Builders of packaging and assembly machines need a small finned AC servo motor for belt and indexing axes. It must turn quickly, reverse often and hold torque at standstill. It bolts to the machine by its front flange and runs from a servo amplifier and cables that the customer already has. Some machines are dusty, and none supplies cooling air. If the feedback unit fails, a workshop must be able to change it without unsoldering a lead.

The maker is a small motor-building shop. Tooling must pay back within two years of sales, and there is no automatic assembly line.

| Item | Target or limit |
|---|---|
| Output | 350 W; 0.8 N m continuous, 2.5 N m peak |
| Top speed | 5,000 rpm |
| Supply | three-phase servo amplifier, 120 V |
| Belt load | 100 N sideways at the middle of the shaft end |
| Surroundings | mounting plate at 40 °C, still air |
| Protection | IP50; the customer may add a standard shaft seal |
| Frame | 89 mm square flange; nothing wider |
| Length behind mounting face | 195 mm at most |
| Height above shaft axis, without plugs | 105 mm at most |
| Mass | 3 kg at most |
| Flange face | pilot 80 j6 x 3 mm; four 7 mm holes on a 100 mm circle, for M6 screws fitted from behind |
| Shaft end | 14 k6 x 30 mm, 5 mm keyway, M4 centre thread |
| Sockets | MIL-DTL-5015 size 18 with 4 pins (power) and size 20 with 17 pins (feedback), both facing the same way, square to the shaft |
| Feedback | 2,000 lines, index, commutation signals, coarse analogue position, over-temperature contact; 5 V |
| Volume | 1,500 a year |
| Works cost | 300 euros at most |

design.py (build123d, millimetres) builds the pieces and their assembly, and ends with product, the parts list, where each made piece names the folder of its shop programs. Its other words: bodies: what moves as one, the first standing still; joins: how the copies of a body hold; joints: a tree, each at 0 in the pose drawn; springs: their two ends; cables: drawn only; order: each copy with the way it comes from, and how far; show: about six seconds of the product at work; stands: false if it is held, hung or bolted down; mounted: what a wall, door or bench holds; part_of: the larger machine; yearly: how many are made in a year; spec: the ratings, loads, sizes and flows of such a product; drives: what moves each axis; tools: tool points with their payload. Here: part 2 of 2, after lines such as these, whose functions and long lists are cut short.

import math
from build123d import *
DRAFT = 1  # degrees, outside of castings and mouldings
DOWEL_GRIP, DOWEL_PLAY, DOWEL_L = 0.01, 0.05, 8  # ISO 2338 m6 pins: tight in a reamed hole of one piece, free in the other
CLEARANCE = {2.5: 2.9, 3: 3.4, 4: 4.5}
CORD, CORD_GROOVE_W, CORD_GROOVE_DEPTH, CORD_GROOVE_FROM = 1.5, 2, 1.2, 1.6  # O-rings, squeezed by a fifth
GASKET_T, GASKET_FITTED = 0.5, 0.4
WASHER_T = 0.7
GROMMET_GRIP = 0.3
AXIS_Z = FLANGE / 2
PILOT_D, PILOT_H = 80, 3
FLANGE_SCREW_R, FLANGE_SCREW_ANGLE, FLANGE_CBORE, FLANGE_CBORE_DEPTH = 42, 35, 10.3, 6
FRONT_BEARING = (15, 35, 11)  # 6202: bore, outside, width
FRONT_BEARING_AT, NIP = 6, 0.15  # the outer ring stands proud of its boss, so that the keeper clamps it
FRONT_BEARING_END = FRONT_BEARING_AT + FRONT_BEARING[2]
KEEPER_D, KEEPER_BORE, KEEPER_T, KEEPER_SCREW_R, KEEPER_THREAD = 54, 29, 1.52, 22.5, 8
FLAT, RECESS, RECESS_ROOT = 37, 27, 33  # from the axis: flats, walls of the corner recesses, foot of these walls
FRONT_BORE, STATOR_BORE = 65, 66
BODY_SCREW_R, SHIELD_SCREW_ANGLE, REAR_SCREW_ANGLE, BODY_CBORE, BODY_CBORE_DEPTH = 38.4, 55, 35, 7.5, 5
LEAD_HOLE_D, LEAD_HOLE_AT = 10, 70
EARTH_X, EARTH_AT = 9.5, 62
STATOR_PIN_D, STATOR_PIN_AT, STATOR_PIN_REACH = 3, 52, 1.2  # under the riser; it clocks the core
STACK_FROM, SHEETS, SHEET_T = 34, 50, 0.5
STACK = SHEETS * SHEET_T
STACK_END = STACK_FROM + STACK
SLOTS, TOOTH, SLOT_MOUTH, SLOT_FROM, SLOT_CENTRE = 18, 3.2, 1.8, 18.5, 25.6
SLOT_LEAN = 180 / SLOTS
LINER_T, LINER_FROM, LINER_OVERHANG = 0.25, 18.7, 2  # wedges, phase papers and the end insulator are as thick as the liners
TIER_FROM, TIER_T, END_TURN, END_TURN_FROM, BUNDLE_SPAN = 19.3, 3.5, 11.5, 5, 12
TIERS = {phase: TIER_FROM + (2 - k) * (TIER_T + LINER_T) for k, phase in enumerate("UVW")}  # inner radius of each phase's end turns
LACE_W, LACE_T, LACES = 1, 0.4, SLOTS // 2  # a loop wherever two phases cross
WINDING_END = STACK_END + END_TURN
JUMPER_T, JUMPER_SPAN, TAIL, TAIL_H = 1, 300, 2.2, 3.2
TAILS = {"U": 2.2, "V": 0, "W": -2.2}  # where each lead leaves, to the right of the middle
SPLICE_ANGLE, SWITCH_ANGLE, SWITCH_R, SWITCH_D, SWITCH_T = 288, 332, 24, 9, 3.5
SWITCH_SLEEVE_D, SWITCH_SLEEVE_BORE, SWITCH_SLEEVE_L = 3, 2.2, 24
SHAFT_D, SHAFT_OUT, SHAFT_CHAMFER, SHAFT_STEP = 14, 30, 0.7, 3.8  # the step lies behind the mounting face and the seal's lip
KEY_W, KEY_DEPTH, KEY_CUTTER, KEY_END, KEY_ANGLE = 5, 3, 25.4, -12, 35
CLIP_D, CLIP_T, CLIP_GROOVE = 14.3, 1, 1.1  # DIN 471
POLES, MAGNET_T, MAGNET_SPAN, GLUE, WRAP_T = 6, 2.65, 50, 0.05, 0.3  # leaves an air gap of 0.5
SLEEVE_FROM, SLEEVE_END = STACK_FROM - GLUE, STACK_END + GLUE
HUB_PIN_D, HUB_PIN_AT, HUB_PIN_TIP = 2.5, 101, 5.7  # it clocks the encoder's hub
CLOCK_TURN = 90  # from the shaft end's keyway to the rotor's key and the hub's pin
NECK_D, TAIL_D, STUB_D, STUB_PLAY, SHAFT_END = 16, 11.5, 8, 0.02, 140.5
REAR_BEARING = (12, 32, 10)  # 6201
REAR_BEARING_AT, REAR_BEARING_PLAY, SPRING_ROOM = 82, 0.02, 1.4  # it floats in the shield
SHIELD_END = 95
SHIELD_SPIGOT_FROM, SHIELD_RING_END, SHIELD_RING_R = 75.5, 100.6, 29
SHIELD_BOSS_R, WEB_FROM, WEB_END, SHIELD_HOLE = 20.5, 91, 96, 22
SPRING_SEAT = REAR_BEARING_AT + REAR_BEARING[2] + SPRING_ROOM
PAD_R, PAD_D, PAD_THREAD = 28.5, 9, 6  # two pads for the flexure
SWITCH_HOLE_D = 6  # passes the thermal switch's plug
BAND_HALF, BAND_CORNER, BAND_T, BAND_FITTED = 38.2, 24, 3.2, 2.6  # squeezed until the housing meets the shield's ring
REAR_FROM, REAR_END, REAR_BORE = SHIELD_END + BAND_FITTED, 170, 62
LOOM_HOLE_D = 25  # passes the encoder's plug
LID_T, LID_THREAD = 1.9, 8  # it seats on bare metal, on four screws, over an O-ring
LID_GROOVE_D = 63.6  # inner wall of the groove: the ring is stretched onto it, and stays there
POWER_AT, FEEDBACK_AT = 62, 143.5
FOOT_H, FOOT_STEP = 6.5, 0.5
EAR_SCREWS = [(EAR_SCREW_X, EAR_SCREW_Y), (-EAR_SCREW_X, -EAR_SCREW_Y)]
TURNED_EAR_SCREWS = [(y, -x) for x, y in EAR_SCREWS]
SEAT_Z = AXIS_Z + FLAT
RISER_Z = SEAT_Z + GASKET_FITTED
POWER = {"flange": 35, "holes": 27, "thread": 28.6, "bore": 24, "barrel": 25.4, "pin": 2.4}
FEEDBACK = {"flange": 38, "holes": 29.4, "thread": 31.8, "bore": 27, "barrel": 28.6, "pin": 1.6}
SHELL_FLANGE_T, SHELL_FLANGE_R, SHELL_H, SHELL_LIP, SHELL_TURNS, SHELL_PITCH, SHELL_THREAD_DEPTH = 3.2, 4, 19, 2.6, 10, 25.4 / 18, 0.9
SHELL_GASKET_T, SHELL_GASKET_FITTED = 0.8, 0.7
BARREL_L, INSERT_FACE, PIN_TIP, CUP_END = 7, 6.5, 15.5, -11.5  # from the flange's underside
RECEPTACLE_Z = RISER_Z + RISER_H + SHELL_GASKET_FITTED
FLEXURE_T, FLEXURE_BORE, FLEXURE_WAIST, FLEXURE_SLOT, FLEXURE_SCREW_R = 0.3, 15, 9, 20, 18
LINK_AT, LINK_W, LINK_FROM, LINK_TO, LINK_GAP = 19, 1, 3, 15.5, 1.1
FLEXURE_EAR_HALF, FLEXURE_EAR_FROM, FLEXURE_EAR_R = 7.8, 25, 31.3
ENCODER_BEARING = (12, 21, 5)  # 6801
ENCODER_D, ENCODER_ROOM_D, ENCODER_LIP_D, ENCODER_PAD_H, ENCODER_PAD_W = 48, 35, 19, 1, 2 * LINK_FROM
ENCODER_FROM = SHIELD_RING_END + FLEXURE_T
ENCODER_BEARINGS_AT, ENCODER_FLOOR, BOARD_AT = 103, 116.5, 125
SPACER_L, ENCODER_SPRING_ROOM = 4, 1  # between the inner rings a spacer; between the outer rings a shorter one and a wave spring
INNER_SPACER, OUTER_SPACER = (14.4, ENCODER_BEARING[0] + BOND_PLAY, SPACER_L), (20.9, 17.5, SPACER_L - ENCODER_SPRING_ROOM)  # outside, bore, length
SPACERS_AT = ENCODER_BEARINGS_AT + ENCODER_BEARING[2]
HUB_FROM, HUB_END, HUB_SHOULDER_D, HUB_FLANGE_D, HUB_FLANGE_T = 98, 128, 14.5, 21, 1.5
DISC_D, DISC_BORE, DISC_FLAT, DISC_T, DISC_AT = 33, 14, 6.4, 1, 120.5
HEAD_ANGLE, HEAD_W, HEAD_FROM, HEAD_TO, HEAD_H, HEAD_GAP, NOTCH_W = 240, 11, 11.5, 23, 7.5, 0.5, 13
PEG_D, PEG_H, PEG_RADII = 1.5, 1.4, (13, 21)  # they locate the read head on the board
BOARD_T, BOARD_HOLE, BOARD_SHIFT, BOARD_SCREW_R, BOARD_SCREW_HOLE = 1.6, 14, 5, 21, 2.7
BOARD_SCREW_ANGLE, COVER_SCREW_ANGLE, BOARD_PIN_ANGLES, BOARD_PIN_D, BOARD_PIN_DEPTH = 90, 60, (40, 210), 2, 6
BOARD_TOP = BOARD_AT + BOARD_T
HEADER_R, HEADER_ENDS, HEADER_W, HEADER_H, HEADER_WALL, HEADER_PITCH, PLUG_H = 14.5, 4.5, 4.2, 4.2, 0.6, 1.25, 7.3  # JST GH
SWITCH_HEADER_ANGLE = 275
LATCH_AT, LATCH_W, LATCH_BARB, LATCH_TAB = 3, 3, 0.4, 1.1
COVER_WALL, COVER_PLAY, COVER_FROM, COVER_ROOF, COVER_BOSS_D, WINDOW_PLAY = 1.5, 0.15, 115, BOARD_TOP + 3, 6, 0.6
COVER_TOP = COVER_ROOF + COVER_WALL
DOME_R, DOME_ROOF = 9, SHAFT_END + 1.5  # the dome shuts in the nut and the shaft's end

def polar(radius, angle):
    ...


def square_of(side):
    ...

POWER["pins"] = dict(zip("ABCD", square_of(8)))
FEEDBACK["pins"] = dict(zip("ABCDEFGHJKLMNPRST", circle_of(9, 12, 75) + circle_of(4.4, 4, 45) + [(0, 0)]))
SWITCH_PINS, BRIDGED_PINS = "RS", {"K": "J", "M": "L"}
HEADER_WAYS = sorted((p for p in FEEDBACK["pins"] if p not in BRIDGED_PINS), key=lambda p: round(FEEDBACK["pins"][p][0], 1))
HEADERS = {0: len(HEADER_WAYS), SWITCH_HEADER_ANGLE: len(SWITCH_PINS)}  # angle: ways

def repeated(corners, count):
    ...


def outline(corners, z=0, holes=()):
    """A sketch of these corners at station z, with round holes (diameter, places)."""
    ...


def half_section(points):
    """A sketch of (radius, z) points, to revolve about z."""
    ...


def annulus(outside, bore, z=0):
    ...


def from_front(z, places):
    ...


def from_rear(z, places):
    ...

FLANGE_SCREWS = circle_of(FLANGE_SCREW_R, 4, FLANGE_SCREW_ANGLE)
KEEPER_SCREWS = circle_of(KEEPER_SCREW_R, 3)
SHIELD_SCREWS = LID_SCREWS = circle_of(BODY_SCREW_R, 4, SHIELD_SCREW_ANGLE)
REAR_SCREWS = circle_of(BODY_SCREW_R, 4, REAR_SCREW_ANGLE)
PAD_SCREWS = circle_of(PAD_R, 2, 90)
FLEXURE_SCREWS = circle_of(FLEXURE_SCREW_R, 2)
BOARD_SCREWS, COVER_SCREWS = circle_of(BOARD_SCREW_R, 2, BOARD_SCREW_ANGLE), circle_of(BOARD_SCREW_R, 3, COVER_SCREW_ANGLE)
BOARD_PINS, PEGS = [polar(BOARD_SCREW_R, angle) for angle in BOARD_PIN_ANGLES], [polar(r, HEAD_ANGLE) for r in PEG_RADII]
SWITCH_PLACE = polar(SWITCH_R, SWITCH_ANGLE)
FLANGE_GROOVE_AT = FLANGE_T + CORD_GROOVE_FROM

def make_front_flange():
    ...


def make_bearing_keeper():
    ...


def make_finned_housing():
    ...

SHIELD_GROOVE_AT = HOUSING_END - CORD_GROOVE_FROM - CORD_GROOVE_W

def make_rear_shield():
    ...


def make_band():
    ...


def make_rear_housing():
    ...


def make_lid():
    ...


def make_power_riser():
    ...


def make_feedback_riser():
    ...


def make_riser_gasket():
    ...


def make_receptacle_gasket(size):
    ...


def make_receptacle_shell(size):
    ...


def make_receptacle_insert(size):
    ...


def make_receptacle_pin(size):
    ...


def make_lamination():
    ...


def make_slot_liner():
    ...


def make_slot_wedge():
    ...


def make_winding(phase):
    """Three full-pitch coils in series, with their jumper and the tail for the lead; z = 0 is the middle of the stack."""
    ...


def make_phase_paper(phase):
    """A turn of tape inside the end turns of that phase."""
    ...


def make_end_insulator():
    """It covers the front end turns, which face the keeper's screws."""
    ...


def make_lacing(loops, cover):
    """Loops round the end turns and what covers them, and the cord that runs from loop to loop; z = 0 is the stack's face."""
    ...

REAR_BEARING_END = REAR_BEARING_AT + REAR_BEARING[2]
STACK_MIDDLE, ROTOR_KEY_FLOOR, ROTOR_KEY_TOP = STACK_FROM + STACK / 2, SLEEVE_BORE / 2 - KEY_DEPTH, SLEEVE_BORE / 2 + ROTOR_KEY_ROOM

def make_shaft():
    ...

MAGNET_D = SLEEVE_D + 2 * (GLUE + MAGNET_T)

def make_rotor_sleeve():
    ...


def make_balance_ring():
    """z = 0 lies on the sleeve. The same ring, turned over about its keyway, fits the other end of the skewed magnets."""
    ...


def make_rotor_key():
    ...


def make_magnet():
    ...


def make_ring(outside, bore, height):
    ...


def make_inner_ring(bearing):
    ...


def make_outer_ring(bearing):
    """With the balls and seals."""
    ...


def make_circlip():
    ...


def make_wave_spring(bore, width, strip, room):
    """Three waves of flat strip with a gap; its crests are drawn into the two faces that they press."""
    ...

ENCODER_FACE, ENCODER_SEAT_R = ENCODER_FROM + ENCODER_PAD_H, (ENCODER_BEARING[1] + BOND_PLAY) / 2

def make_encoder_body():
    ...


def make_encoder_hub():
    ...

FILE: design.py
def make_code_disc():
    with BuildPart() as disc:
        with BuildSketch():
            add(annulus(DISC_D, DISC_BORE))
            with Locations((DISC_FLAT, 0)):
                Rectangle(DISC_BORE / 4, DISC_BORE / 2, align=(Align.MIN, Align.CENTER))
        extrude(amount=DISC_T)
    return disc.part


def make_inner_spacer():
    return make_ring(*INNER_SPACER)


def make_outer_spacer():
    return make_ring(*OUTER_SPACER)


def flexure_half():
    """From the waist round the encoder's ear and its link, then back along the other link and round the shield's ear."""
    near, far, root = LINK_AT - LINK_W / 2, LINK_AT + LINK_W / 2, LINK_W / 2
    ear_from, ear_to = FLEXURE_SCREW_R - LINK_FROM, FLEXURE_SCREW_R + LINK_FROM
    tip = math.sqrt(FLEXURE_EAR_R ** 2 - FLEXURE_EAR_HALF ** 2)
    return [(FLEXURE_WAIST, -FLEXURE_WAIST, FLEXURE_WAIST), (near - LINK_GAP, LINK_TO, root), (near, LINK_TO, root), (near, LINK_FROM, root),
            (ear_from, LINK_FROM, 1), (ear_from, -LINK_FROM, 1), (ear_to, -LINK_FROM, 1), (ear_to, LINK_FROM, root), (far, LINK_FROM, root),
            (far, far, 2), (LINK_FROM, far, root), (LINK_FROM, (far + FLEXURE_EAR_FROM) / 2, 1), (FLEXURE_EAR_HALF, FLEXURE_EAR_FROM, 1.5),
            (FLEXURE_EAR_HALF, tip, 1.5), (0, FLEXURE_EAR_R, FLEXURE_EAR_R), (-FLEXURE_EAR_HALF, tip, 1.5), (-FLEXURE_EAR_HALF, FLEXURE_EAR_FROM, 1.5),
            (-LINK_FROM, near, 1.5), (LINK_TO, near, root), (LINK_TO, near - LINK_GAP, root)]


def make_flexure():
    """A floating middle piece hangs by two tangential links on the encoder, and by two more, square to them, on the shield.

    The links are stiff against turning, and bend to follow the shaft sideways and lengthwise. The slots trim the commutation.
    """
    with BuildPart() as flexure:
        with BuildSketch():
            add(outline(repeated(flexure_half(), 2), holes=[(FLEXURE_BORE, [(0, 0)]), (CLEARANCE[2.5], FLEXURE_SCREWS)]))
            with BuildLine(mode=Mode.PRIVATE) as middle:
                CenterArc((0, 0), PAD_R, 90 - FLEXURE_SLOT / 2, FLEXURE_SLOT)
            with PolarLocations(0, 2):
                SlotArc(middle.edges()[0], CLEARANCE[2.5], mode=Mode.SUBTRACT)
        extrude(amount=FLEXURE_T)
    return flexure.part


def make_encoder_board():
    """The long centre hole lets the read head slide sideways over the disc."""
    with BuildPart() as board:
        with BuildSketch():
            Circle(ENCODER_D / 2)
            with PolarLocations(BOARD_SHIFT / 2, 1, HEAD_ANGLE + 180):
                SlotCenterToCenter(BOARD_SHIFT, BOARD_HOLE, mode=Mode.SUBTRACT)
            for d, places in ((BOARD_SCREW_HOLE, BOARD_SCREWS + COVER_SCREWS), (BOARD_PIN_D + DOWEL_PLAY, BOARD_PINS), (PEG_D + DOWEL_PLAY, PEGS)):
                with Locations(*places):
                    Circle(d / 2, mode=Mode.SUBTRACT)
        extrude(amount=BOARD_T)
    return board.part


def make_read_head():
    """Light source below the disc, z = 0 lies on the board."""
    with BuildPart() as head:
        with BuildSketch(Plane.XZ):
            with Locations((HEAD_FROM, -HEAD_H)):
                Rectangle(HEAD_TO - HEAD_FROM, HEAD_H, align=Align.MIN)
            with Locations((0, DISC_AT + DISC_T / 2 - BOARD_AT)):
                Rectangle(DISC_D + 2 * HEAD_GAP, DISC_T + 2 * HEAD_GAP, mode=Mode.SUBTRACT)
        extrude(amount=HEAD_W / 2, both=True)
        with Locations(*[(r, 0) for r in PEG_RADII]):
            Cylinder(PEG_D / 2, PEG_H, align=STANDING)
        chamfer(head.edges().group_by(Axis.Z)[-1], 0.3)
    return head.part


STANDING = (Align.CENTER, Align.CENTER, Align.MIN)
PLUG_W = HEADER_W - 2 * HEADER_WALL


def header_length(ways):
    return (ways - 1) * HEADER_PITCH + HEADER_ENDS


def make_header(ways):
    with BuildPart() as header:
        Box(HEADER_W, header_length(ways), HEADER_H, align=STANDING)
        with Locations((0, 0, 1)):
            Box(PLUG_W, header_length(ways) - 2, HEADER_H, align=STANDING, mode=Mode.SUBTRACT)
        with Locations((HEADER_W / 2, 0, LATCH_AT - 1.5)):  # window for the plug's latch
            Box(2, LATCH_W + 0.4, 1.5, align=STANDING, mode=Mode.SUBTRACT)
    return header.part


def make_plug(ways):
    """The latch keys it; the latch's thumb tab stands above the encoder's cover."""
    with BuildPart() as plug:
        with Locations((0, 0, 1)):
            Box(PLUG_W, header_length(ways) - 2, PLUG_H - 1, align=STANDING)
        with BuildSketch(Plane.XZ):
            with Locations((PLUG_W / 2, LATCH_AT)):
                Polygon((0, 0), (0, -1.3), (LATCH_BARB, -0.2), (LATCH_BARB, 0), align=None)
            with Locations((PLUG_W / 2, PLUG_H)):
                Polygon((0, 0), (0, HEADER_H - PLUG_H), (LATCH_TAB, -1.5), (LATCH_TAB, 0), align=None)
        extrude(amount=LATCH_W / 2, both=True)
    return plug.part


def cover_section(wall, mouth):
    """The inside of the encoder cover from its mouth to the top of its dome; with a wall, the outside."""
    slope = math.tan(math.radians(DRAFT))
    r, dome, roof, top = ENCODER_D / 2 + COVER_PLAY + wall, DOME_R + wall, COVER_ROOF + wall, DOME_ROOF + wall
    corners = [(0, mouth, 0), (r + (roof - mouth) * slope, mouth, 0), (r, roof, 1.5 if wall else 0), (dome + (top - roof) * slope, roof, 0.5 if wall else 1),
               (dome, top, 1 + wall), (0, top, 0)]
    return Plane.XZ * outline(corners)


def cover_room(past=0):
    """The inside of the encoder cover, less the three bosses that bear on the board."""
    with BuildPart() as room:
        revolve(cover_section(0, COVER_FROM - past), Axis.Z)
        with BuildSketch(Plane.XY.offset(BOARD_TOP)):
            with PolarLocations(BOARD_SCREW_R + COVER_BOSS_D / 2, len(COVER_SCREWS), COVER_SCREW_ANGLE):
                SlotCenterToCenter(COVER_BOSS_D, COVER_BOSS_D)
        extrude(amount=COVER_ROOF - BOARD_TOP, taper=-DRAFT, mode=Mode.SUBTRACT)
        roof = room.faces().filter_by(Plane.XY).filter_by_position(Axis.Z, COVER_ROOF - 0.1, COVER_ROOF + 0.1)[0]
        fillet(roof.outer_wire().edges(), COVER_WALL / 3)
    return room.part


def make_encoder_cover():
    with BuildPart() as cover:
        revolve(cover_section(COVER_WALL, COVER_FROM), Axis.Z)
        add(cover_room(), mode=Mode.SUBTRACT)
        with BuildSketch(Plane.XY.offset(COVER_TOP)):
            for angle, ways in HEADERS.items():
                with PolarLocations(HEADER_R, 1, angle):
                    RectangleRounded(HEADER_W + 2 * WINDOW_PLAY, header_length(ways) + 2 * WINDOW_PLAY, 1)
            with Locations(*COVER_SCREWS):
                Circle(CLEARANCE[2.5] / 2)
        extrude(amount=BOARD_TOP - COVER_TOP, mode=Mode.SUBTRACT)
    return cover.part


# ---- Small bought pieces
def screw_shank(d, length):
    return [(0, -length), (0.38 * d, -length), (d / 2, 0.12 * d - length), (d / 2, 0)]


def make_socket_screw(d, length, head_d, head_h, key, edge):
    with BuildPart() as screw:
        revolve(half_section([*screw_shank(d, length), (head_d / 2, 0), (head_d / 2, head_h - edge), (head_d / 2 - edge, head_h), (0, head_h)]), Axis.Z)
        with BuildSketch(Plane.XY.offset(head_h)):
            RegularPolygon(key / 2, 6, major_radius=False)
        extrude(amount=-0.55 * head_h, mode=Mode.SUBTRACT)
    return screw.part


def make_cap_screw(length):
    return make_socket_screw(4, length, 7, 4, 3, 0.4)


def make_pan_screw(d, length):
    head_d, head_h = {2.5: (5, 2.1), 3: (5.6, 2.4)}[d]
    with BuildPart() as screw:
        revolve(half_section([*screw_shank(d, length), (head_d / 2, 0), (head_d / 2, head_h), (0, head_h)]), Axis.Z)
        fillet(screw.faces().sort_by(Axis.Z)[-1].edges(), 0.55 * head_h)
        with BuildSketch(Plane.XY.offset(head_h)):
            Rectangle(0.9 * d, 0.25 * d)
            Rectangle(0.25 * d, 0.9 * d)
        extrude(amount=-0.6 * head_h, mode=Mode.SUBTRACT)
    return screw.part


def make_nut():
    """Its nylon collar locks it against the shaft's reversals."""
    with BuildPart() as nut:
        with BuildSketch():
            RegularPolygon(6.5, 6, major_radius=False)
            Circle(STUB_D / 2, mode=Mode.SUBTRACT)
        extrude(amount=6.8)
        extrude(annulus(12.2, STUB_D), 9.2)
        fillet(nut.faces().sort_by(Axis.Z)[-1].outer_wire().edges(), 0.9)
    return nut.part


def make_dowel(d):
    with BuildPart() as dowel:
        Cylinder((d + DOWEL_GRIP) / 2, DOWEL_L, align=STANDING)
        chamfer(dowel.edges().filter_by(GeomType.CIRCLE), d / 10)
    return dowel.part


def make_o_ring(bore):
    with BuildPart() as ring:
        Torus((bore + CORD) / 2, CORD / 2)
    return ring.part


def make_grommet(hole, bore, rim, length):
    """A push-in sleeve with a rim 1 thick, which stands on z = 0."""
    r = (hole + GROMMET_GRIP) / 2
    with BuildPart() as grommet:
        revolve(half_section([(bore / 2, 1), (rim / 2, 1), (rim / 2, 0), (r, 0), (r, -length), (bore / 2, -length)]), Axis.Z)
    return grommet.part


LUG_T, LUG_REACH, LUG_H = 0.8, 6.5, 6


def make_earth_lug():
    """A ring tongue whose crimp barrel is turned up."""
    with BuildPart() as lug:
        with BuildSketch():
            Circle(3)
            SlotCenterPoint((LUG_REACH / 2, 0), (LUG_REACH, 0), 3.6)
            Circle(1.6, mode=Mode.SUBTRACT)
        extrude(amount=LUG_T)
        with Locations((LUG_REACH, 0)):
            Cylinder(1.8, LUG_H, align=STANDING)
    return lug.part


def make_thermal_switch():
    with BuildPart() as switch:
        Cylinder(SWITCH_D / 2, SWITCH_T, align=STANDING)
        fillet(switch.faces().sort_by(Axis.Z)[-1].edges(), 1)
    return switch.part


def make_star_splice():
    with BuildPart() as splice:
        Box(TIERS["U"] - TIERS["W"] + 2, 3, 2, align=STANDING)
        fillet(splice.faces().sort_by(Axis.Z)[-1].edges().filter_by(Axis.X), 1)
    return splice.part


def make_label(width, height):
    with BuildPart() as label:
        with BuildSketch():
            RectangleRounded(width, height, 0.5)
        extrude(amount=0.1)
    return label.part


# ---- Places in the product
MOTOR = Plane((0, 0, AXIS_Z), (0, 0, 1), (0, 1, 0)).location


def on_axis(station=0, angle=0):
    return MOTOR * Pos(0, 0, station) * Rot(0, 0, angle)


def spot(radius, angle, station):
    return list((MOTOR * Pos(*polar(radius, angle), station)).position)


SLOT_ANGLES = [SLOT_LEAN + 360 * k / SLOTS for k in range(SLOTS)]
EAR_PLACES = [(x, POWER_AT + y) for x, y in EAR_SCREWS] + [(x, FEEDBACK_AT + y) for x, y in TURNED_EAR_SCREWS]
SHELL_PLACES = [(x, at + y) for at, size in ((POWER_AT, POWER), (FEEDBACK_AT, FEEDBACK)) for x, y in square_of(size["holes"])]
LUG_ANGLE = 230
LABEL_X, LABEL_Z = 25.6, 2
CLOCK_ANGLE = KEY_ANGLE + CLOCK_TURN
RADIAL, TURNED_OVER = Rot(0, 90, 0), Rot(180, 0, 0)

if __name__ == "__main__":
    lamination, liner, wedge, magnet = make_lamination(), make_slot_liner(), make_slot_wedge(), make_magnet()
    cap_screw, long_screw = make_cap_screw(16), make_cap_screw(80)
    keeper_screw = make_socket_screw(3, 8, 5.7, 1.65, 2, 1.3)
    ear_screw, shell_screw, lid_screw = make_pan_screw(3, 12), make_pan_screw(3, 10), make_pan_screw(3, 8)
    flexure_screw, board_screw, cover_screw = make_pan_screw(2.5, 5), make_pan_screw(2.5, 8), make_pan_screw(2.5, 12)
    balance_ring, board_pin = make_balance_ring(), make_dowel(BOARD_PIN_D)
    inner_paper, outer_paper, paper_stations = make_phase_paper("V"), make_phase_paper("U"), (STACK_FROM - END_TURN, STACK_END + END_TURN_FROM)
    loom_header, switch_header = [on_axis(BOARD_TOP, angle) * Pos(HEADER_R, 0, 0) for angle in HEADERS]
    lock_washer, riser_gasket = make_ring(6.2, 3.1, WASHER_T), make_riser_gasket()
    power_pin, feedback_pin = make_receptacle_pin(POWER), make_receptacle_pin(FEEDBACK)
    small_inner, small_outer = make_inner_ring(ENCODER_BEARING), make_outer_ring(ENCODER_BEARING)
    small_stations = (ENCODER_BEARINGS_AT, SPACERS_AT + SPACER_L)
    power, feedback = Pos(0, POWER_AT, RECEPTACLE_Z), Pos(0, FEEDBACK_AT, RECEPTACLE_Z)
    squeeze, shell_squeeze = (GASKET_T - GASKET_FITTED) / 2, (SHELL_GASKET_T + SHELL_GASKET_FITTED) / 2
    ear_top, shell_top = RISER_Z + FOOT_H, RECEPTACLE_Z + SHELL_FLANGE_T

    assembly = Compound(children=[
        MOTOR * make_finned_housing(),  # Finned housing-1
        MOTOR * make_front_flange(),  # Front flange-1
        *[MOTOR * at * cap_screw for at in from_front(FLANGE_CBORE_DEPTH, FLANGE_SCREWS)],  # Flange screw
        on_axis(FLANGE_GROOVE_AT + CORD_GROOVE_W / 2) * make_o_ring(FRONT_BORE - 2 * CORD),  # Front O-ring-1
        on_axis(FRONT_BEARING_AT) * make_outer_ring(FRONT_BEARING),  # Front bearing outer-1
        on_axis(FRONT_BEARING_END) * make_bearing_keeper(),  # Bearing keeper-1
        *[MOTOR * at * keeper_screw for at in from_rear(FRONT_BEARING_END + KEEPER_T, KEEPER_SCREWS)],  # Keeper screw
        on_axis(STATOR_PIN_AT) * Pos(STATOR_BORE / 2 - STATOR_PIN_REACH, 0, 0) * RADIAL * make_dowel(STATOR_PIN_D),  # Stator pin-1
        *[on_axis(STACK_FROM + k * SHEET_T) * lamination for k in range(SHEETS)],  # Stator lamination
        *[on_axis(STACK_FROM - LINER_OVERHANG, a) * liner for a in SLOT_ANGLES],  # Slot liner
        *[on_axis(STACK_FROM - LINER_OVERHANG, a) * wedge for a in SLOT_ANGLES],  # Slot wedge
        on_axis(STACK_MIDDLE) * make_winding("U"),  # Stator winding U-1
        on_axis(STACK_MIDDLE) * make_winding("V"),  # Stator winding V-1
        on_axis(STACK_MIDDLE) * make_winding("W"),  # Stator winding W-1
        *[on_axis(z) * inner_paper for z in paper_stations],  # Inner phase paper
        *[on_axis(z) * outer_paper for z in paper_stations],  # Outer phase paper
        on_axis(STACK_FROM - END_TURN - LINER_T) * make_end_insulator(),  # End insulator-1
        on_axis(STACK_FROM) * TURNED_OVER * make_lacing(LACES, LINER_T),  # Front lacing-1
        on_axis(STACK_END) * make_lacing(LACES - 1, JUMPER_T),  # Rear lacing-1
        on_axis(WINDING_END + JUMPER_T, SPLICE_ANGLE) * Pos(TIERS["V"] + TIER_T / 2, 0, 0) * make_star_splice(),  # Star splice-1
        on_axis(WINDING_END) * Pos(*SWITCH_PLACE) * make_thermal_switch(),  # Thermal switch-1
        on_axis(WINDING_END + SWITCH_T) * Pos(*SWITCH_PLACE) * make_ring(SWITCH_SLEEVE_D, SWITCH_SLEEVE_BORE, SWITCH_SLEEVE_L),  # Switch sleeve-1
        on_axis(0, KEY_ANGLE) * make_shaft(),  # Shaft-1
        on_axis(STACK_MIDDLE, CLOCK_ANGLE) * Pos(ROTOR_KEY_FLOOR, 0, 0) * RADIAL * make_rotor_key(),  # Rotor key-1
        on_axis(HUB_PIN_AT, CLOCK_ANGLE) * Pos(HUB_PIN_TIP - DOWEL_L, 0, 0) * RADIAL * make_dowel(HUB_PIN_D),  # Hub pin-1
        on_axis(SLEEVE_FROM, CLOCK_ANGLE) * make_rotor_sleeve(),  # Rotor sleeve-1
        on_axis(SLEEVE_FROM, CLOCK_ANGLE) * balance_ring,  # Balance ring-1
        on_axis(SLEEVE_END, CLOCK_ANGLE) * TURNED_OVER * balance_ring,  # Balance ring-2
        *[on_axis(STACK_FROM, CLOCK_ANGLE + 360 * k / POLES) * magnet for k in range(POLES)],  # Rotor magnet
        on_axis(STACK_FROM) * make_ring(MAGNET_D + 2 * WRAP_T, MAGNET_D, STACK),  # Magnet wrap-1
        on_axis(FRONT_BEARING_AT) * make_inner_ring(FRONT_BEARING),  # Front bearing inner-1
        on_axis(FRONT_BEARING_AT - CLIP_T, KEY_ANGLE) * make_circlip(),  # Circlip-1
        on_axis(REAR_BEARING_AT) * make_inner_ring(REAR_BEARING),  # Rear bearing inner-1
        on_axis(REAR_BEARING_AT) * make_outer_ring(REAR_BEARING),  # Rear bearing outer-1
        on_axis(REAR_BEARING_END) * make_wave_spring(REAR_BEARING[1], 3.4, 0.3, SPRING_ROOM),  # Wave spring-1
        MOTOR * make_rear_shield(),  # Rear shield-1
        on_axis(SHIELD_GROOVE_AT + CORD_GROOVE_W / 2) * make_o_ring(STATOR_BORE - 2 * CORD),  # Rear O-ring-1
        *[MOTOR * at * cap_screw for at in from_rear(SHIELD_END - BODY_CBORE_DEPTH, SHIELD_SCREWS)],  # Shield screw
        on_axis(WEB_END) * Pos(*SWITCH_PLACE) * make_grommet(SWITCH_HOLE_D, SWITCH_SLEEVE_D, 7, 6),  # Shield grommet-1
        on_axis(SHIELD_RING_END) * make_flexure(),  # Flexure-1
        *[MOTOR * at * flexure_screw for at in from_front(SHIELD_RING_END, FLEXURE_SCREWS) + from_rear(ENCODER_FROM, PAD_SCREWS)],  # Flexure screw
        MOTOR * make_encoder_body(),  # Encoder body-1
        *[on_axis(z) * small_outer for z in small_stations],  # Encoder bearing outer
        *[on_axis(z) * small_inner for z in small_stations],  # Encoder bearing inner
        on_axis(SPACERS_AT) * make_inner_spacer(),  # Inner spacer-1
        on_axis(SPACERS_AT) * make_outer_spacer(),  # Outer spacer-1
        on_axis(SPACERS_AT + OUTER_SPACER[2]) * make_wave_spring(ENCODER_BEARING[1], 1.6, 0.2, ENCODER_SPRING_ROOM),  # Encoder spring-1
        on_axis(0, CLOCK_ANGLE) * make_encoder_hub(),  # Encoder hub-1
        on_axis(DISC_AT, CLOCK_ANGLE) * make_code_disc(),  # Code disc-1
        on_axis(BOARD_AT) * make_encoder_board(),  # Encoder board-1
        on_axis(BOARD_AT, HEAD_ANGLE) * make_read_head(),  # Read head-1
        *[MOTOR * at * board_pin for at in from_rear(BOARD_AT - BOARD_PIN_DEPTH, BOARD_PINS)],  # Board pin
        *[MOTOR * at * board_screw for at in from_rear(BOARD_TOP, BOARD_SCREWS)],  # Board screw
        loom_header * make_header(len(HEADER_WAYS)),  # Encoder header-1
        loom_header * make_plug(len(HEADER_WAYS)),  # Encoder plug-1
        switch_header * make_header(len(SWITCH_PINS)),  # Switch header-1
        switch_header * make_plug(len(SWITCH_PINS)),  # Switch plug-1
        MOTOR * make_encoder_cover(),  # Encoder cover-1

        *[MOTOR * at * cover_screw for at in from_rear(COVER_TOP, COVER_SCREWS)],  # Cover screw
        on_axis(HUB_END) * make_ring(16, 8.4, 1.6),  # Hub washer-1
        on_axis(HUB_END + 1.6) * make_nut(),  # Hub nut-1
        on_axis(SHIELD_END - (BAND_T - BAND_FITTED) / 2) * make_band(),  # Band gasket-1
        MOTOR * make_rear_housing(),  # Rear housing-1
        *[MOTOR * at * long_screw for at in from_rear(REAR_END - BODY_CBORE_DEPTH, REAR_SCREWS)],  # Rear housing screw
        on_axis(REAR_END - CORD_GROOVE_DEPTH / 2) * make_o_ring(LID_GROOVE_D),  # Lid O-ring-1
        on_axis(REAR_END) * make_lid(),  # Lid-1
        *[MOTOR * at * lid_screw for at in from_rear(REAR_END + LID_T, LID_SCREWS)],  # Lid screw
        Pos(0, LEAD_HOLE_AT, SEAT_Z) * make_grommet(LEAD_HOLE_D, 8.4, 12.5, 4.5),  # Lead grommet-1
        Pos(0, FEEDBACK_AT, SEAT_Z) * make_grommet(LOOM_HOLE_D, 22.6, 28, 7.5),  # Loom grommet-1
        Pos(EARTH_X, EARTH_AT, SEAT_Z) * Rot(0, 0, LUG_ANGLE) * make_earth_lug(),  # Earth lug-1
        Pos(EARTH_X, EARTH_AT, SEAT_Z + LUG_T + WASHER_T) * make_pan_screw(3, 6),  # Earth screw-1
        Pos(0, POWER_AT, SEAT_Z - squeeze) * riser_gasket,  # Riser gasket-1
        Pos(0, FEEDBACK_AT, SEAT_Z - squeeze) * Rot(0, 0, -90) * riser_gasket,  # Riser gasket-2
        Pos(0, POWER_AT, RISER_Z) * make_power_riser(),  # Power riser-1
        Pos(0, FEEDBACK_AT, RISER_Z) * Rot(0, 0, -90) * make_feedback_riser(),  # Feedback riser-1
        *[Pos(x, y, ear_top + WASHER_T) * ear_screw for x, y in EAR_PLACES],  # Riser screw
        *[Pos(x, y, shell_top + WASHER_T) * shell_screw for x, y in SHELL_PLACES],  # Receptacle screw
        *[Pos(x, y, ear_top) * lock_washer for x, y in EAR_PLACES],  # Lock washer
        *[Pos(x, y, shell_top) * lock_washer for x, y in SHELL_PLACES],  # Lock washer
        Pos(EARTH_X, EARTH_AT, SEAT_Z + LUG_T) * lock_washer,  # Lock washer
        power * Pos(0, 0, -shell_squeeze) * make_receptacle_gasket(POWER),  # Power gasket-1
        power * make_receptacle_shell(POWER),  # Power receptacle-1
        power * make_receptacle_insert(POWER),  # Power insert-1
        *[power * Pos(x, y) * power_pin for x, y in POWER["pins"].values()],  # Power pin
        feedback * Pos(0, 0, -shell_squeeze) * make_receptacle_gasket(FEEDBACK),  # Feedback gasket-1
        feedback * make_receptacle_shell(FEEDBACK),  # Feedback receptacle-1
        feedback * make_receptacle_insert(FEEDBACK),  # Feedback insert-1
        *[feedback * Pos(x, y) * feedback_pin for x, y in FEEDBACK["pins"].values()],  # Feedback pin
        Pos(LABEL_X, -PILOT_H, AXIS_Z + LABEL_Z) * Rot(90, 0, 0) * make_label(16, 25.5),  # Test label-1
        Pos(-FLAT, (REAR_FROM + REAR_END) / 2, AXIS_Z) * Rot(0, -90, 0) * make_label(38, 58),  # Nameplate-1
    ])


# ---- The product
def copies(name, count, first=1):
    return [f"{name}-{k}" for k in range(first, first + count)]


def made(folder, material, finish):
    return {"folder": folder, "material": material, "finish": finish}


def bought(name, finish, **more):
    return {"bought": name, "finish": finish, **more}


BLACK, OLIVE, BLACK_STEEL, RUBBER = "#17181d paint", "#5f5d4d paint", "blackened steel", "black rubber"
POWER_NAME = "MS3102E18-10P power receptacle, 4 pins, 23 A 500 V"
FEEDBACK_NAME = "MS3102E20-29P feedback receptacle, 17 pins, 13 A"
PIECES = {
    "Finned housing": made("finned_housing", "aluminium 6063-T6", BLACK),
    "Front flange": made("front_flange", "aluminium A356", "aluminium"),
    "Rear shield": made("rear_shield", "aluminium A356", BLACK),
    "Rear housing": made("rear_housing", "aluminium 6063-T6", BLACK),
    "Lid": made("lid", "aluminium 5052-H32", BLACK),
    "Power riser": made("power_riser", "aluminium 6063-T6", BLACK),
    "Feedback riser": made("feedback_riser", "aluminium 6063-T6", BLACK),
    "Band gasket": made("band", "silicone", "#d9573f plastic"),
    "Riser gasket": made("riser_gasket", "rubber NBR", RUBBER),
    "Bearing keeper": made("bearing_keeper", "steel DC01", "zinc steel"),
    "Stator lamination": made("lamination", "electrical steel M400-50A", "steel"),
    "Slot liner": made("slot_liner", "PET", "white plastic"),  # liners, wedges and the end insulator are class B film: the thermal switch opens at their 130 C
    "Slot wedge": made("slot_wedge", "PET", "white plastic"),
    "End insulator": made("end_insulator", "PET", "white plastic"),
    "Shaft": made("shaft", "steel C45", "steel"),
    "Rotor sleeve": made("rotor_sleeve", "steel C45", "steel"),
    "Balance ring": made("balance_ring", "aluminium 6061-T6", "aluminium"),
    "Flexure": made("flexure", "stainless spring steel 301", "stainless steel"),
    "Encoder body": made("encoder_body", "aluminium 6061-T6", "aluminium"),
    "Encoder hub": made("encoder_hub", "stainless steel 303", "stainless steel"),
    "Inner spacer": made("inner_spacer", "aluminium 6061-T6", "aluminium"),
    "Outer spacer": made("outer_spacer", "aluminium 6061-T6", "aluminium"),
    "Encoder board": made("encoder_board", "FR4", "green plastic"),
    "Encoder cover": made("encoder_cover", "PBT-GF30", "black plastic"),
    **{f"Stator winding {p}": bought("enamelled copper wire 0.5, class H, wound as 3 coils of 64 turns, 2.2 ohm", "copper", material="copper", grams=46) for p in TIERS},
    "Star splice": bought("tinned copper splice for magnet wire, sleeved", "copper", material="copper", grams=0.4),
    **{f"{side} phase paper": bought("aramid paper tape 6.5 x 0.25, class H, wound as a band", "#e8dfc4 plastic", grams=0.25) for side in ("Inner", "Outer")},
    **{f"{end} lacing": bought("polyester lacing cord 1 x 0.4, class F", "white plastic", grams=0.3) for end in ("Front", "Rear")},
    "Thermal switch": bought("bimetal thermal switch 9 mm in a double cap, reinforced insulation 3.75 kV, normally closed, 130 C", "white plastic", grams=1.5),
    "Switch sleeve": bought("acrylic-coated glass-braid sleeve 3 x 2.2, 4 kV, class F", "#d9b24a plastic", grams=0.1),
    "Rotor magnet": bought("NdFeB N38SH arc magnet R14 x 2.65 x 25, 50 degrees, skewed by 20", "nickel", material="steel", grams=6.7),
    "Magnet wrap": bought("aramid cord in epoxy, wound as a band 0.3 thick", "#c9a227 plastic", grams=1.1),
    # All four bearings are sealed and greased for life. The two that are pressed on the shaft are bought with C3 clearance: 6202-2RS C3 and 6201-2RS C3.
    "Front bearing inner": bought("BEARING 6202", "steel"),
    "Front bearing outer": bought("BEARING 6202", BLACK_STEEL),
    "Rear bearing inner": bought("BEARING 6201", "steel"),
    "Rear bearing outer": bought("BEARING 6201", BLACK_STEEL),
    "Encoder bearing inner": bought("BEARING 6801", "steel"),
    "Encoder bearing outer": bought("BEARING 6801", "steel"),
    "Circlip": bought("DIN 471 circlip 15 x 1", "steel", material="spring steel", grams=0.7, flexible=True),
    "Wave spring": bought("wave spring washer for a 32 bore, 3 waves, free height 2.6, 45 N at 1.4", "steel", material="spring steel", grams=0.7, flexible=True),
    "Encoder spring": bought("wave spring washer for a 21 bore, 3 waves, free height 1.8, 12 N at 1", "steel", material="spring steel", grams=0.15, flexible=True),
    "Rotor key": bought("DIN 6885 A parallel key 5 x 5 x 32", "steel", material="steel", grams=6),
    "Stator pin": {"bought": "ISO2338 3x8"},
    "Hub pin": {"bought": "ISO2338 2.5x8"},
    "Board pin": {"bought": "ISO2338 2x8"},
    "Code disc": bought("glass code disc 33 x 14 x 1 with a flat in its bore, 2000 lines, index, 6-pole commutation and 4-bit Gray tracks", "clear", material="glass", grams=1.8),
    "Read head": bought("ten-channel optical encoder read head with locating pegs, 5 V 40 mA, 200 kHz, 100 C", "black plastic", grams=1.5),
    "Encoder header": bought("JST BM15B-GHS-TBT header, 15 ways, 1 A", "white plastic", grams=0.5),
    "Encoder plug": bought("JST GHR-15V-S latching plug, 15 ways, 1 A", "white plastic", grams=0.4),
    "Switch header": bought("JST BM02B-GHS-TBT header, 2 ways, 1 A", "white plastic", grams=0.1),
    "Switch plug": bought("JST GHR-02V-S latching plug, 2 ways, 1 A", "white plastic", grams=0.1),
    "Hub washer": {"bought": "ISO7089 M8"},
    "Hub nut": {"bought": "ISO10511 M8x1"},
    "Front O-ring": bought("ORING 62x1.5", RUBBER, material="rubber NBR"),
    "Rear O-ring": bought("ORING 63x1.5", RUBBER, material="rubber NBR"),
    "Lid O-ring": bought("ORING 62x1.5", RUBBER, material="rubber NBR"),
    "Shield grommet": bought("slit push-in sleeve grommet 6 x 3", RUBBER, material="rubber NBR", grams=0.1),
    "Lead grommet": bought("push-in sleeve grommet 10 x 8.4", RUBBER, material="rubber NBR", grams=0.2),
    "Loom grommet": bought("push-in sleeve grommet 25 x 22.6", RUBBER, material="rubber NBR", grams=1.2),
    "Earth lug": bought("ring terminal M3 for 1.5 mm2, tinned copper, bent up", "tin", material="copper", grams=0.7),
    "Power receptacle": bought(POWER_NAME, OLIVE, material="aluminium", grams=19),
    "Power insert": bought(POWER_NAME, "black plastic", grams=8),
    "Power pin": bought(POWER_NAME, "silver", material="brass", grams=1.2),
    "Power gasket": bought("flange gasket for MS3102 size 18", RUBBER, material="rubber CR", grams=0.7),
    "Feedback receptacle": bought(FEEDBACK_NAME, OLIVE, material="aluminium", grams=22),
    "Feedback insert": bought(FEEDBACK_NAME, "black plastic", grams=10),
    "Feedback pin": bought(FEEDBACK_NAME, "silver", material="brass", grams=0.5),
    "Feedback gasket": bought("flange gasket for MS3102 size 20", RUBBER, material="rubber CR", grams=0.8),
    "Flange screw": bought("ISO4762 M4x16", BLACK_STEEL),
    "Shield screw": bought("ISO4762 M4x16", BLACK_STEEL),
    "Rear housing screw": bought("ISO4762 M4x80", BLACK_STEEL),
    "Keeper screw": bought("ISO7380 M3x8", BLACK_STEEL),
    "Riser screw": bought("ISO7045 M3x12", BLACK_STEEL),
    "Receptacle screw": bought("ISO7045 M3x10", BLACK_STEEL),
    "Lid screw": bought("ISO7045 M3x8", BLACK_STEEL),
    "Earth screw": bought("ISO7045 M3x6", "zinc steel"),
    "Flexure screw": bought("ISO7045 M2.5x5", "zinc steel"),
    "Board screw": bought("ISO7045 M2.5x8", "zinc steel"),
    "Cover screw": bought("ISO7045 M2.5x12", "zinc steel"),
    "Lock washer": bought("DIN 128 A3 lock washer, captive on its screw", BLACK_STEEL, material="spring steel", grams=0.1),
    "Test label": bought("self-adhesive polyester label 16 x 25.5", "#b9bcae plastic", grams=0.05),
    "Nameplate": bought("self-adhesive foil nameplate 58 x 38", "aluminium", grams=0.5),
}

SHEET_COPIES, LINERS, WEDGES = copies("Stator lamination", SHEETS), copies("Slot liner", SLOTS), copies("Slot wedge", SLOTS)
WINDINGS, MAGNETS = [f"Stator winding {p}-1" for p in TIERS], copies("Rotor magnet", POLES)
POWER_PINS, FEEDBACK_PINS = copies("Power pin", len(POWER["pins"])), copies("Feedback pin", len(FEEDBACK["pins"]))
SLOT_WINDINGS = [WINDINGS[(1, 0, 2)[k % 3]] for k in range(SLOTS)]
PAPERS, BALANCE_RINGS = copies("Inner phase paper", 2) + copies("Outer phase paper", 2), copies("Balance ring", 2)
ROTOR = ["Shaft-1", "Rotor key-1", "Rotor sleeve-1", *BALANCE_RINGS, *MAGNETS, "Magnet wrap-1", "Front bearing inner-1", "Circlip-1", "Rear bearing inner-1",
         "Hub pin-1", *copies("Encoder bearing inner", 2), "Inner spacer-1", "Encoder hub-1", "Code disc-1", "Hub washer-1", "Hub nut-1"]
JOINS = [
    *[[a, b, "weld"] for a, b in zip(SHEET_COPIES, SHEET_COPIES[1:])],
    *[[sheet, "Finned housing-1", "press"] for sheet in SHEET_COPIES],  # shrunk in, with the housing at 130 C
    *[[liner, SHEET_COPIES[-1], "glue"] for liner in LINERS],  # impregnating varnish
    *[[part, winding, "glue"] for part, winding in zip(LINERS + WEDGES, 2 * SLOT_WINDINGS)],
    *[["Star splice-1", winding, "solder"] for winding in WINDINGS],
    *[[paper, "Stator winding V-1", "glue"] for paper in PAPERS],
    *[[part, "Stator winding U-1", "glue"] for part in ("End insulator-1", "Thermal switch-1")],
    *[[lacing, "Stator winding U-1", "tie"] for lacing in ("Front lacing-1", "Rear lacing-1")],
    ["Switch sleeve-1", "Thermal switch-1", "glue"],
    ["Stator pin-1", "Finned housing-1", "press"],
    *[[part, "Shaft-1", "press"] for part in ("Rotor sleeve-1", *BALANCE_RINGS, "Hub pin-1")],  # the rings go on warm
    *[[magnet, other, "glue"] for magnet in MAGNETS for other in ("Rotor sleeve-1", "Magnet wrap-1")],
    ["Front bearing inner-1", "Shaft-1", "press"],
    ["Rear bearing inner-1", "Shaft-1", "press"],
    ["Circlip-1", "Shaft-1", "snap"],
    *[[ring, "Encoder hub-1", "glue"] for ring in copies("Encoder bearing inner", 2)],
    *[[ring, "Encoder body-1", "glue"] for ring in copies("Encoder bearing outer", 2)],
    ["Inner spacer-1", "Encoder hub-1", "glue"],
    ["Code disc-1", "Encoder hub-1", "glue"],
    *[[pin, "Encoder body-1", "press"] for pin in copies("Board pin", 2)],
    ["Read head-1", "Encoder board-1", "solder"],
    ["Encoder header-1", "Encoder board-1", "solder"],
    ["Encoder plug-1", "Encoder header-1", "snap"],
    ["Switch header-1", "Encoder board-1", "solder"],
    ["Switch plug-1", "Switch header-1", "snap"],
    ["Shield grommet-1", "Rear shield-1", "press"],
    ["Lead grommet-1", "Finned housing-1", "press"],
    ["Loom grommet-1", "Rear housing-1", "press"],
    ["Test label-1", "Front flange-1", "glue"],
    ["Nameplate-1", "Rear housing-1", "glue"],
]

# ---- Order of assembly
FRONT, REAR, ABOVE, BELOW = [0, -1, 0], [0, 1, 0], [0, 0, 1], [0, 0, -1]


def put(what, way=None, travel=None):
    step = {"put": [what] if isinstance(what, str) else what}
    return {**step, "from": way, "travel": travel} if way else step


def outward(angle):
    up, right = polar(1, angle)
    return [right, 0, up]


def group(name, *steps):
    return {"group": name, "steps": list(steps)}


def bearing(name, k=1):
    return [f"{name} inner-{k}", f"{name} outer-{k}"]


def with_washers(screws, first, travel):
    """Screws that go in from above, each with its captive lock washer."""
    steps = []
    for screw, washer in zip(screws, copies("Lock washer", len(screws), first)):
        steps += [group(f"{screw} with washer", put(screw), put(washer, BELOW, 15)), put(f"@{screw} with washer", ABOVE, travel)]
    return steps


# Screws without a lock washer are set with medium threadlocker; the three through the encoder's cover take only 0.1 N m, and the four in the flange 1.5.
# Commutation is fixed by the parts: key, rings and magnets on one side, pin, hub and disc on the other, and the core on the housing's pin.
# The magnet over the key shows its north pole, and the others alternate. The disc's index passes the head with the shaft end's keyway opposite the connectors.
ORDER = [
    put("Finned housing-1"),
    put("Stator pin-1", ABOVE, 15),
    # The coil inserter draws the wedges in with the coils; then the end turns are pressed back into their tiers, laced and varnished.
    group("stator", put(SHEET_COPIES[0]), *[put(sheet, REAR, 5) for sheet in SHEET_COPIES[1:]], put(LINERS, REAR, 35), put(WEDGES, REAR, 35),
          *[{"put": part, "in_place": "wound"} for part in (WINDINGS[:1], PAPERS[2:], WINDINGS[1:2], PAPERS[:2], WINDINGS[2:])],
          put("End insulator-1", FRONT, 10), put("Star splice-1", REAR, 10), put("Thermal switch-1", REAR, 10), put("Switch sleeve-1", REAR, 10),
          {"put": ["Front lacing-1", "Rear lacing-1"], "in_place": "tied"}),
    put("@stator", REAR, 70),
    put("Lead grommet-1", ABOVE, 15),
    group("shield", put("Rear shield-1"), put("Rear O-ring-1", FRONT, 10)),
    put("@shield", REAR, 30),  # over the switch's plug and sleeve
    put(copies("Shield screw", 4), REAR, 30),
    put("Shield grommet-1", REAR, 15),
    put("Wave spring-1", FRONT, 90),
    group("flange", put("Front flange-1"), put("Front O-ring-1", REAR, 10)),
    # Once banded, the rotor is balanced to G2.5 by drilling both rings; these holes differ from rotor to rotor and aren't drawn
    group("rotor", put("Shaft-1"), put("Rotor key-1", outward(CLOCK_ANGLE), 10),
          put("Balance ring-1", REAR, 115), put("Rotor sleeve-1", REAR, 110), put("Balance ring-2", REAR, 90),
          *[put(magnet, outward(CLOCK_ANGLE + 360 * k / POLES), 10) for k, magnet in enumerate(MAGNETS)],
          {"put": ["Magnet wrap-1"], "in_place": "wound"}, put("Bearing keeper-1", FRONT, 55), put(bearing("Front bearing"), FRONT, 55),
          put("Circlip-1", FRONT, 40), put(bearing("Rear bearing"), REAR, 60), put("Hub pin-1", outward(CLOCK_ANGLE), 15),
          put("@flange", FRONT, 55), put(copies("Keeper screw", 3), REAR, 130)),
    put("@rotor", FRONT, 135),
    put(copies("Flange screw", 4), FRONT, 30),
    # The disc is centred on its track under a microscope, within the play of its seat, before its glue is cured.
    group("hub", put("Encoder hub-1"), put("Code disc-1", REAR, 20), put(bearing("Encoder bearing", 2), FRONT, 25), put("Inner spacer-1", FRONT, 20)),
    group("board", put("Encoder board-1"), put("Read head-1", FRONT, 10), put(["Encoder header-1", "Switch header-1"], REAR, 10)),
    # The bearings are bonded in two stages. The hub is held home only while both inner rings and the front outer ring cure; the rear outer ring goes in dry.
    # The hub is then let go, and the spring sets the two bearings against each other. Only then is compound wicked round the rear outer ring,
    # through the read head's notch, and cured before the board goes on.
    group("encoder", put("Encoder body-1"), put(bearing("Encoder bearing"), REAR, 25), put("Outer spacer-1", REAR, 20), put("Encoder spring-1", REAR, 20),
          put("Flexure-1", FRONT, 10), put(copies("Flexure screw", 2), FRONT, 15), put("@hub", REAR, 30),
          {"put": ["@board"], "path": [[(DISC_D / 2 - HEAD_FROM + HEAD_GAP) * v for v in outward(HEAD_ANGLE)], [0, 25, 0]]},
          put(copies("Board pin", 2), REAR, 15), put(copies("Board screw", 2), REAR, 15)),
    put("@encoder", REAR, 45),
    put("Hub washer-1", REAR, 15),
    put("Hub nut-1", REAR, 15),
    put(copies("Flexure screw", 2, 3), REAR, 45),  # locked once the driven shaft shows the commutation signals in step with the back EMF
    put("Encoder cover-1", REAR, 30),
    put(copies("Cover screw", 3), REAR, 25),
    put("Switch plug-1", REAR, 20),
    put("Band gasket-1", REAR, 50),
    put("Rear housing-1", REAR, 50),
    put(copies("Rear housing screw", 4), REAR, 95),
    put("Loom grommet-1", ABOVE, 15),
    put("Earth lug-1", ABOVE, 15),
    *with_washers(["Earth screw-1"], 13, 15),
    put(copies("Riser gasket", 2), ABOVE, 15),
    put(["Power riser-1", "Feedback riser-1"], ABOVE, 15),
    *with_washers(copies("Riser screw", 4), 1, 45),
    put(["Power gasket-1", "Feedback gasket-1"], ABOVE, 10),
    put(["Power receptacle-1", "Power insert-1", *POWER_PINS], ABOVE, 20),
    put(["Feedback receptacle-1", "Feedback insert-1", *FEEDBACK_PINS], ABOVE, 20),
    *with_washers(copies("Receptacle screw", 8), 5, 35),
    put("Encoder plug-1", REAR, 50),  # it came down through the riser on its loom, and is pushed home through the open rear end
    put("Lid O-ring-1", REAR, 10),
    put("Lid-1", REAR, 10),
    put(copies("Lid screw", 4), REAR, 15),
    put("Test label-1", FRONT, 35),
    put("Nameplate-1", [-1, 0, 0], 15),
]

# ---- Leads
CUP_Z = RECEPTACLE_Z + CUP_END
LOOP_AT, LOOP_R, LOOM_HOLE_Z = 160, 4.5, SEAT_Z - 7.5
PHASE_PINS, PHASE_COLOURS = {"U": "A", "V": "B", "W": "C"}, {"U": "red", "V": "white", "W": "black"}
SIGNAL_COLOURS = dict(zip("ABCDEFGHJLNPRST", ["green", "white", "blue", "white", "yellow", "white", "grey", "violet", "red", "black", "orange", "brown", "blue", "blue", "pink"]))


def lead(d, colour, *points):
    return {"d": d, "finish": f"{colour} plastic", "through": [["frame", list(at), way] for at, way in points]}


def cup(size, station, pin):
    x, y = size["pins"][pin]
    return (x, station + y, CUP_Z), ABOVE


# The four power leads run 45 inside the riser, so that the receptacle can be lifted for soldering; their slack isn't drawn
def phase_lead(phase):
    x, y = TAILS[phase], WINDING_END + TAIL_H - 1.3
    return lead(1.8, PHASE_COLOURS[phase], ((x, y, AXIS_Z + TIERS[phase] + (TIER_T + TAIL) / 2), ABOVE), ((x, y, SEAT_Z), ABOVE), cup(POWER, POWER_AT, PHASE_PINS[phase]))


def way_x(way):
    return (way - (len(HEADER_WAYS) - 1) / 2) * HEADER_PITCH


def slack_loop(x):
    """Slack behind the encoder: the loom doesn't push on it, and its plug can be drawn."""
    z = AXIS_Z + HEADER_R
    return [((x, LOOP_AT, z), REAR), ((x, LOOP_AT + LOOP_R, z + LOOP_R), ABOVE), ((x, LOOP_AT, z + 2 * LOOP_R), FRONT)]


def signal_lead(way, pin):
    x, (to_x, to_y) = way_x(way), FEEDBACK["pins"][pin]
    return lead(0.9, SIGNAL_COLOURS[pin], ((x, BOARD_TOP + PLUG_H, AXIS_Z + HEADER_R), REAR), *slack_loop(x),
                ((x, FEEDBACK_AT + 0.6 * to_y, LOOM_HOLE_Z), ABOVE), cup(FEEDBACK, FEEDBACK_AT, pin))


def bridge(pin, to):
    """A wire link under two neighbouring solder cups."""
    (a, _), (b, _) = cup(FEEDBACK, FEEDBACK_AT, pin), cup(FEEDBACK, FEEDBACK_AT, to)
    across = Vector(b) - Vector(a)
    bottom = Vector(a) + across / 2 - Vector(0, 0, across.length / 2)
    return lead(0.6, SIGNAL_COLOURS[to], (a, BELOW), (bottom, list(across.normalized())), (b, ABOVE))


def switch_lead(side):
    """Through the sleeve, past the encoder, and in a bow into the switch's plug."""
    angle = SWITCH_ANGLE + 1.3 * side
    beside = Vector(spot(SWITCH_R + 4, angle, BOARD_TOP + PLUG_H))
    plug = (on_axis(BOARD_TOP + PLUG_H, SWITCH_HEADER_ANGLE) * Pos(HEADER_R, -side * HEADER_PITCH / 2)).position
    crown = (beside + plug) / 2 + Vector(REAR) * ((plug - beside).length / 2 + side / 2)
    return lead(0.9, "blue", (spot(SWITCH_R, angle, WINDING_END + SWITCH_T), REAR), (spot(SWITCH_R, angle, WINDING_END + SWITCH_T + SWITCH_SLEEVE_L), REAR),
                (spot(SWITCH_R + 4, angle, ENCODER_FACE + 6), REAR), (beside, REAR), (crown, list((plug - beside).normalized())), (plug, FRONT))


LUG_X, LUG_Y = polar(LUG_REACH, LUG_ANGLE)

product = {
    "name": "Finned AC servo motor, 89 mm frame",
    "yearly": 1500,
    "pieces": PIECES,
    "bodies": {"frame": ["Finned housing-1"], "rotor": ROTOR},
    "joins": JOINS,
    "joints": [{"name": "shaft", "type": "hinge", "on": "frame", "moves": "rotor", "at": [0, FRONT_BEARING_AT + FRONT_BEARING[2] / 2, AXIS_Z], "axis": [0, 1, 0]}],
    # Direct drive: 0.227 N m/A at 3.5 A rated and 11 A peak. On a 120 V amplifier it gives 350 W at 4,200 rpm and 0.8 N m, and by calculation holds this torque to 5,000.
    # The currents are sine amplitudes: rated is 2.5 A rms, which loses 41 W in the cold winding and brings it to about 105 C on a mounting plate at 40 C.
    "drives": [{"joint": "shaft", "by": ["Stator winding W-1", "Rotor magnet-1"], "rated": 0.8, "peak": 2.5, "speed": 30000, "brake": False}],
    "tools": [{"on": "Shaft-1", "at": [0, -SHAFT_OUT / 2, AXIS_Z], "payload_kg": 10}],  # side load of a belt
    # Power: three phases from a 120 V servo amplifier, 3.5 A rated and 11 A peak, on pins A, B, C (23 A) and 0.75 mm2 PTFE leads to windings U, V, W;
    #   their ends meet in the star splice. Pin D earths the housing through the lug, on bare metal.
    # Encoder: +5 V from the amplifier, 250 mA at most, on J and K, common on L and M, each pair bridged at its cups; case on G; A, B and index pairs on A to F
    #   from the line driver, commutation on T, N, P, analogue position on H (16 rising steps a pole pair). The loom is made aside and ends in one 15-way plug.
    # Thermal switch: normally closed, with reinforced insulation toward the winding; its 2-way plug goes into the encoder board, which passes it on to R and S.
    #   The amplifier trips when it opens. Fuses, current limit, speed limit (5,000 rpm) and stop circuit lie in the amplifier. No brake and no fan.
    "cables": [
        *[phase_lead(phase) for phase in TIERS],
        lead(2.2, "green", ((EARTH_X + LUG_X, EARTH_AT + LUG_Y, SEAT_Z + LUG_H), ABOVE), cup(POWER, POWER_AT, "D")),
        *[signal_lead(way, pin) for way, pin in enumerate(HEADER_WAYS)],
        *[bridge(pin, to) for pin, to in BRIDGED_PINS.items()],
        *[switch_lead(side) for side in (-1, 1)],
    ],
    # The wave spring lies between the shield and the floating outer ring, and through the balls preloads the rotor toward the flange.
    # The encoder's spring spreads the outer rings of its two bearings.
    "springs": [{"copy": "Wave spring-1", "from": ["frame", [0, SPRING_SEAT, AXIS_Z]], "to": ["frame", [0, REAR_BEARING_END, AXIS_Z]]},
                {"copy": "Encoder spring-1", "from": ["frame", [0, SPACERS_AT + OUTER_SPACER[2], AXIS_Z]], "to": ["frame", [0, SPACERS_AT + SPACER_L, AXIS_Z]]}],
    "order": ORDER,
    "show": [{"move": {"shaft": 90}, "seconds": 0.7}, {"move": {"shaft": 180}, "seconds": 0.7}, {"move": {"shaft": -90}, "seconds": 1.1},
             {"move": {"shaft": 1080}, "seconds": 2, "steady": True}, {"move": {"shaft": 0}, "seconds": 1.8}],
    "stands": False,
    "mounted": ["Front flange-1"],
    "part_of": "machine axis",
    "spec": {"grams": 2600, "size": [204, 89, 136], "volts": 120, "watts": 350, "ip": 50, "mates": [["Front flange-1", "PCD 100"]],
             "loads": [{"joint": "shaft", "newton_metres": 2.5}, {"on": "Shaft-1", "newtons": 100, "way": [0, 0, -1], "at": [0, -SHAFT_OUT / 2, AXIS_Z]}]},
}
